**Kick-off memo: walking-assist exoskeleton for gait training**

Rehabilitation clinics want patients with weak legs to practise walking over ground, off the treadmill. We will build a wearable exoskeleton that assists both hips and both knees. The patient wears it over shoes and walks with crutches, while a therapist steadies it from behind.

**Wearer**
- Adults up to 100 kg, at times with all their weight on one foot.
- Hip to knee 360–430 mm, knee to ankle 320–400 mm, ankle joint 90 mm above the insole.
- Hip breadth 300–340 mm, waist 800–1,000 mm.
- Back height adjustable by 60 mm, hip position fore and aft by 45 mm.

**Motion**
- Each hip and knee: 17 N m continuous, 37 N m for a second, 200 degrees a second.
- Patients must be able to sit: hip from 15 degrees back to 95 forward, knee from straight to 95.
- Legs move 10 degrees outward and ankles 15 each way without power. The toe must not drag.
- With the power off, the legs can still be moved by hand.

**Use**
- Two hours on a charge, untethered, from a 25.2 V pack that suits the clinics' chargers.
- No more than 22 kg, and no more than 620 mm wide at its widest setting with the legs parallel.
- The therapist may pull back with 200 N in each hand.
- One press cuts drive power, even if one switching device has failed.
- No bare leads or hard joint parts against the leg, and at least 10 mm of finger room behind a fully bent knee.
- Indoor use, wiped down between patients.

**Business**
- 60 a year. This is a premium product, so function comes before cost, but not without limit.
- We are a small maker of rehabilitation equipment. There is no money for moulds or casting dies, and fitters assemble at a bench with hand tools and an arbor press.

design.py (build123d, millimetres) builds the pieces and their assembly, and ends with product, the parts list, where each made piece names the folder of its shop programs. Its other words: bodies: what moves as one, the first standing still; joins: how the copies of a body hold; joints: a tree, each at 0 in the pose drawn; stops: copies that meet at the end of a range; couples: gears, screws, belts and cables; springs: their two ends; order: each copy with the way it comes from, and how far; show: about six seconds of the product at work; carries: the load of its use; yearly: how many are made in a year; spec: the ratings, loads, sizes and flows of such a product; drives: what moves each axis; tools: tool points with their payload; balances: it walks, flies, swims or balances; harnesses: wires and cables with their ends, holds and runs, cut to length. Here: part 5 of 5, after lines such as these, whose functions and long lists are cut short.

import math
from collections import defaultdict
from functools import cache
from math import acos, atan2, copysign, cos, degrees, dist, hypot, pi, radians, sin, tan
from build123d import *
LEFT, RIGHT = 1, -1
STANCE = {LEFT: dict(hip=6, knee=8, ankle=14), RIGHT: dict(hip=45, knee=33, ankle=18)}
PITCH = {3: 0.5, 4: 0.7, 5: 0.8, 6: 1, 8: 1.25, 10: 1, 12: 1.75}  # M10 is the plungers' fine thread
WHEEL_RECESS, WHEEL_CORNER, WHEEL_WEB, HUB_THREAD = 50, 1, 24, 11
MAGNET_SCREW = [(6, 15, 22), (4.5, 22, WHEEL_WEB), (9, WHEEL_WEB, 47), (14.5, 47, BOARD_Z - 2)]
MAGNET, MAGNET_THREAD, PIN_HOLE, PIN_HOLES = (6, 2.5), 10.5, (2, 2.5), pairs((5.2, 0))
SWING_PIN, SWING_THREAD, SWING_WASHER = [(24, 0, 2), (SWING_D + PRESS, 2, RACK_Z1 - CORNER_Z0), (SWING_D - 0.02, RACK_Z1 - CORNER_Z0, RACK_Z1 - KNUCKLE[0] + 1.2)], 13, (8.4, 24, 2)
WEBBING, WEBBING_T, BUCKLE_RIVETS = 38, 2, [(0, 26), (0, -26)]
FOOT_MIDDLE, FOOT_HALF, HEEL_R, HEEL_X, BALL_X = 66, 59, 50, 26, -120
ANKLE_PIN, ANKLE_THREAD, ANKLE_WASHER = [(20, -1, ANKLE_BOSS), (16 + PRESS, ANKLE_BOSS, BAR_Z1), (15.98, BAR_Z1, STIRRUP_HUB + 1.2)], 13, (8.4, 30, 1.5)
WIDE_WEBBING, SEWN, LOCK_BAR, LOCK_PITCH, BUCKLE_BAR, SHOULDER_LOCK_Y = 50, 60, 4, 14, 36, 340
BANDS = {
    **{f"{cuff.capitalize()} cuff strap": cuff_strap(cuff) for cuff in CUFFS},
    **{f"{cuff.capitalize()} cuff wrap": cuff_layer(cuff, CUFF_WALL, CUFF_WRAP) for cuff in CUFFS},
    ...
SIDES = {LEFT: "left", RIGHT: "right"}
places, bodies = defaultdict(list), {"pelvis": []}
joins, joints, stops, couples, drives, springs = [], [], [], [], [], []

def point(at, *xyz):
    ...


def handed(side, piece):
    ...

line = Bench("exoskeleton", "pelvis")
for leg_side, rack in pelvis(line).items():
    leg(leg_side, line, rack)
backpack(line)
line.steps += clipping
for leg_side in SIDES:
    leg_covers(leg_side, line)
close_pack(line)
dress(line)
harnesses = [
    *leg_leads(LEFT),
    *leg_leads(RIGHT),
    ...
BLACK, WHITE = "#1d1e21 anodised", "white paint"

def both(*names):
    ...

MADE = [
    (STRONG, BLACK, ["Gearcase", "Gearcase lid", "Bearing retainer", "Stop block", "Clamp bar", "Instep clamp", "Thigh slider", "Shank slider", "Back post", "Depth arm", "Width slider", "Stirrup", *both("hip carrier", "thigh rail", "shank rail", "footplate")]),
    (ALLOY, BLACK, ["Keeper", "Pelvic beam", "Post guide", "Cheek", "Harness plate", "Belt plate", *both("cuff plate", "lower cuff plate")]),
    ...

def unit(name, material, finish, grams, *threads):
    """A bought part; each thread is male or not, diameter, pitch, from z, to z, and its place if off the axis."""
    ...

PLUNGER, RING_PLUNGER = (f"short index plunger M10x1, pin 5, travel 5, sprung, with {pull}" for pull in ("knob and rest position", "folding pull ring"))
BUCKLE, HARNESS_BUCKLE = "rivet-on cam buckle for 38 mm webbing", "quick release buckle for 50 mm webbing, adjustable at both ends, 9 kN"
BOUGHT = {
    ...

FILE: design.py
    "Ring plunger pin": unit(RING_PLUNGER, "steel", "blackened steel", 6),
    "Swing washer": unit("large washer M8, 24 x 2, ISO 7093, zinc steel", "mild steel", "zinc steel", 6.2),
    "Swing bush": unit("flanged composite bush 18 x 20 x 12, flange 26", "mild steel strip with sintered bronze and PTFE lining", "tin-plated steel", 7),
    "Ankle bush": unit("flanged composite bush 16 x 18 x 12, flange 24", "mild steel strip with sintered bronze and PTFE lining", "tin-plated steel", 6.29),
    "Pinion bush": unit("flanged plain bush 8 x 10 x 5.5, flange 15, plastic", "PA6", "dark grey plastic", 0.4),
    "Collar bush": unit("flanged plain bush 12 x 14 x 12, flange 20, plastic", "PA6", "dark grey plastic", 0.9),
    "Thermal pad": unit("thermal pad 8 x 1, self-adhesive", "silicone", "grey rubber", 0.1),
    "Force sensor": unit("resistive force sensor pad 25 x 3.6, 1000 N, self-adhesive, with leads", "PET", "dark grey plastic", 3),
    "Buckle base": unit(BUCKLE, "PA6", "black plastic", 10),
    "Buckle lever": unit(BUCKLE, "aluminium", "#9a1a1e paint", 5),  # shut, without its hinge
    "Cuff dial": unit("reel dial 20 mm with stem, for a shin pad's lace", "PA6", "black plastic", 8),  # in one piece and without its lace
    "Harness buckle tongue": unit(HARNESS_BUCKLE, "aluminium", BLACK, 32),
    "Harness buckle socket": unit(HARNESS_BUCKLE, "aluminium", BLACK, 46),
    **{f"Ladder lock {width}": unit(f"ladder lock for {width} mm webbing, aluminium", "aluminium", BLACK, grams) for width, grams in ((WEBBING, 11), (WIDE_WEBBING, 10))},
    "Battery": unit("lithium-ion battery 7S3P, 25.2 V 10 Ah, 30 A, with protection board, thermistor and XT60 socket", "ABS", "#2b4c8c plastic", 1100),
}
pieces = {name: {"folder": name.lower().replace(" ", "_"), "material": material, "finish": finish} for material, finish, names in MADE for name in names}
pieces["Magnet screw"]["threads"] = [{"male": True, "d": 6, "pitch": 1, "from": [0, 0, MAGNET_SCREW[0][1]], "to": [0, 0, MAGNET_SCREW[0][2]]}]
for name, size, mouth, depth in (("Output wheel", 6, WHEEL_WEB, MAGNET_THREAD), ("Ankle pin", 8, ANKLE_PIN[-1][2], ANKLE_THREAD), ("Swing pin", 8, SWING_PIN[-1][2], SWING_THREAD)):
    pieces[name]["threads"] = [{"male": False, "d": size, "pitch": PITCH[size], "from": [0, 0, mouth], "to": [0, 0, mouth - depth]}]

# Hip, knee and ankle through one stride, from mid stance; the other leg is half a stride on
STRIDE = [(6, 8, 14), (-8, 14, 12), (8, 45, 0), (50, 66, 8), (40, 8, 6), (26, 16, 2)]


def stance(left, right, seconds):
    move = {f"{SIDES[side]} {name}": angle - STANCE[side][name] for side, angles in ((LEFT, left), (RIGHT, right)) for name, angle in zip(("hip", "knee", "ankle"), angles)}
    return {"move": move, "seconds": seconds, "steady": True}


product = {
    "name": "Lower-limb walking assist exoskeleton",
    "yearly": 60,
    "pieces": {**pieces, **BOUGHT},
    "bodies": bodies,
    # Under "press", inserts are heat-set and standoffs clinched; bushes and dowels are drawn without the oversize they are sold with
    # Screws in metal go in with thread locker, and pads and insoles under "glue" peel off hook-and-loop tape
    # Under "tie", webbing is hitched round the bar of its buckle or ladder lock
    "joins": joins,
    "joints": joints,  # the "load" that moves a side swing or an ankle is the wearer's leg, and only that leg is "lifted" for its moves
    "stops": stops,
    "couples": couples,
    "springs": springs,
    "tools": [{"on": f"{handed(side, 'footplate')}-1", "at": point(places[handed(side, "footplate")][0], 0, FOOT_MIDDLE, 0), "payload_kg": 0.5} for side in SIDES],  # a shoe; the wearer's own leg is assisted, not carried
    "drives": drives,
    "harnesses": harnesses,
    "order": line.steps,  # "wound" cloth is laid round by hand and then sewn, stuck or riveted
    "balances": True,  # it is worn: the wearer and the crutches keep it upright
    "carries": [{"on": ["Insole-1"], "newtons": 1000}],  # a wearer of 100 kg on the standing foot, whose sole passes it to the floor
    "show": [*[stance(STRIDE[k % 6], STRIDE[(k + 3) % 6], 0.5) for k in range(1, 12)], stance(STANCE[LEFT].values(), STANCE[RIGHT].values(), 0.5)],
    "spec": {
        "grams": 19500, "volts": 25.2, "run_hours": 2,
        "loads": [{"joint": axis["joint"], "newton_metres": axis["peak"]} for axis in drives] + [{"on": f"{piece}-1", "newtons": 200, "way": [1, 0, 0]} for piece in both("handle")],
    },
}
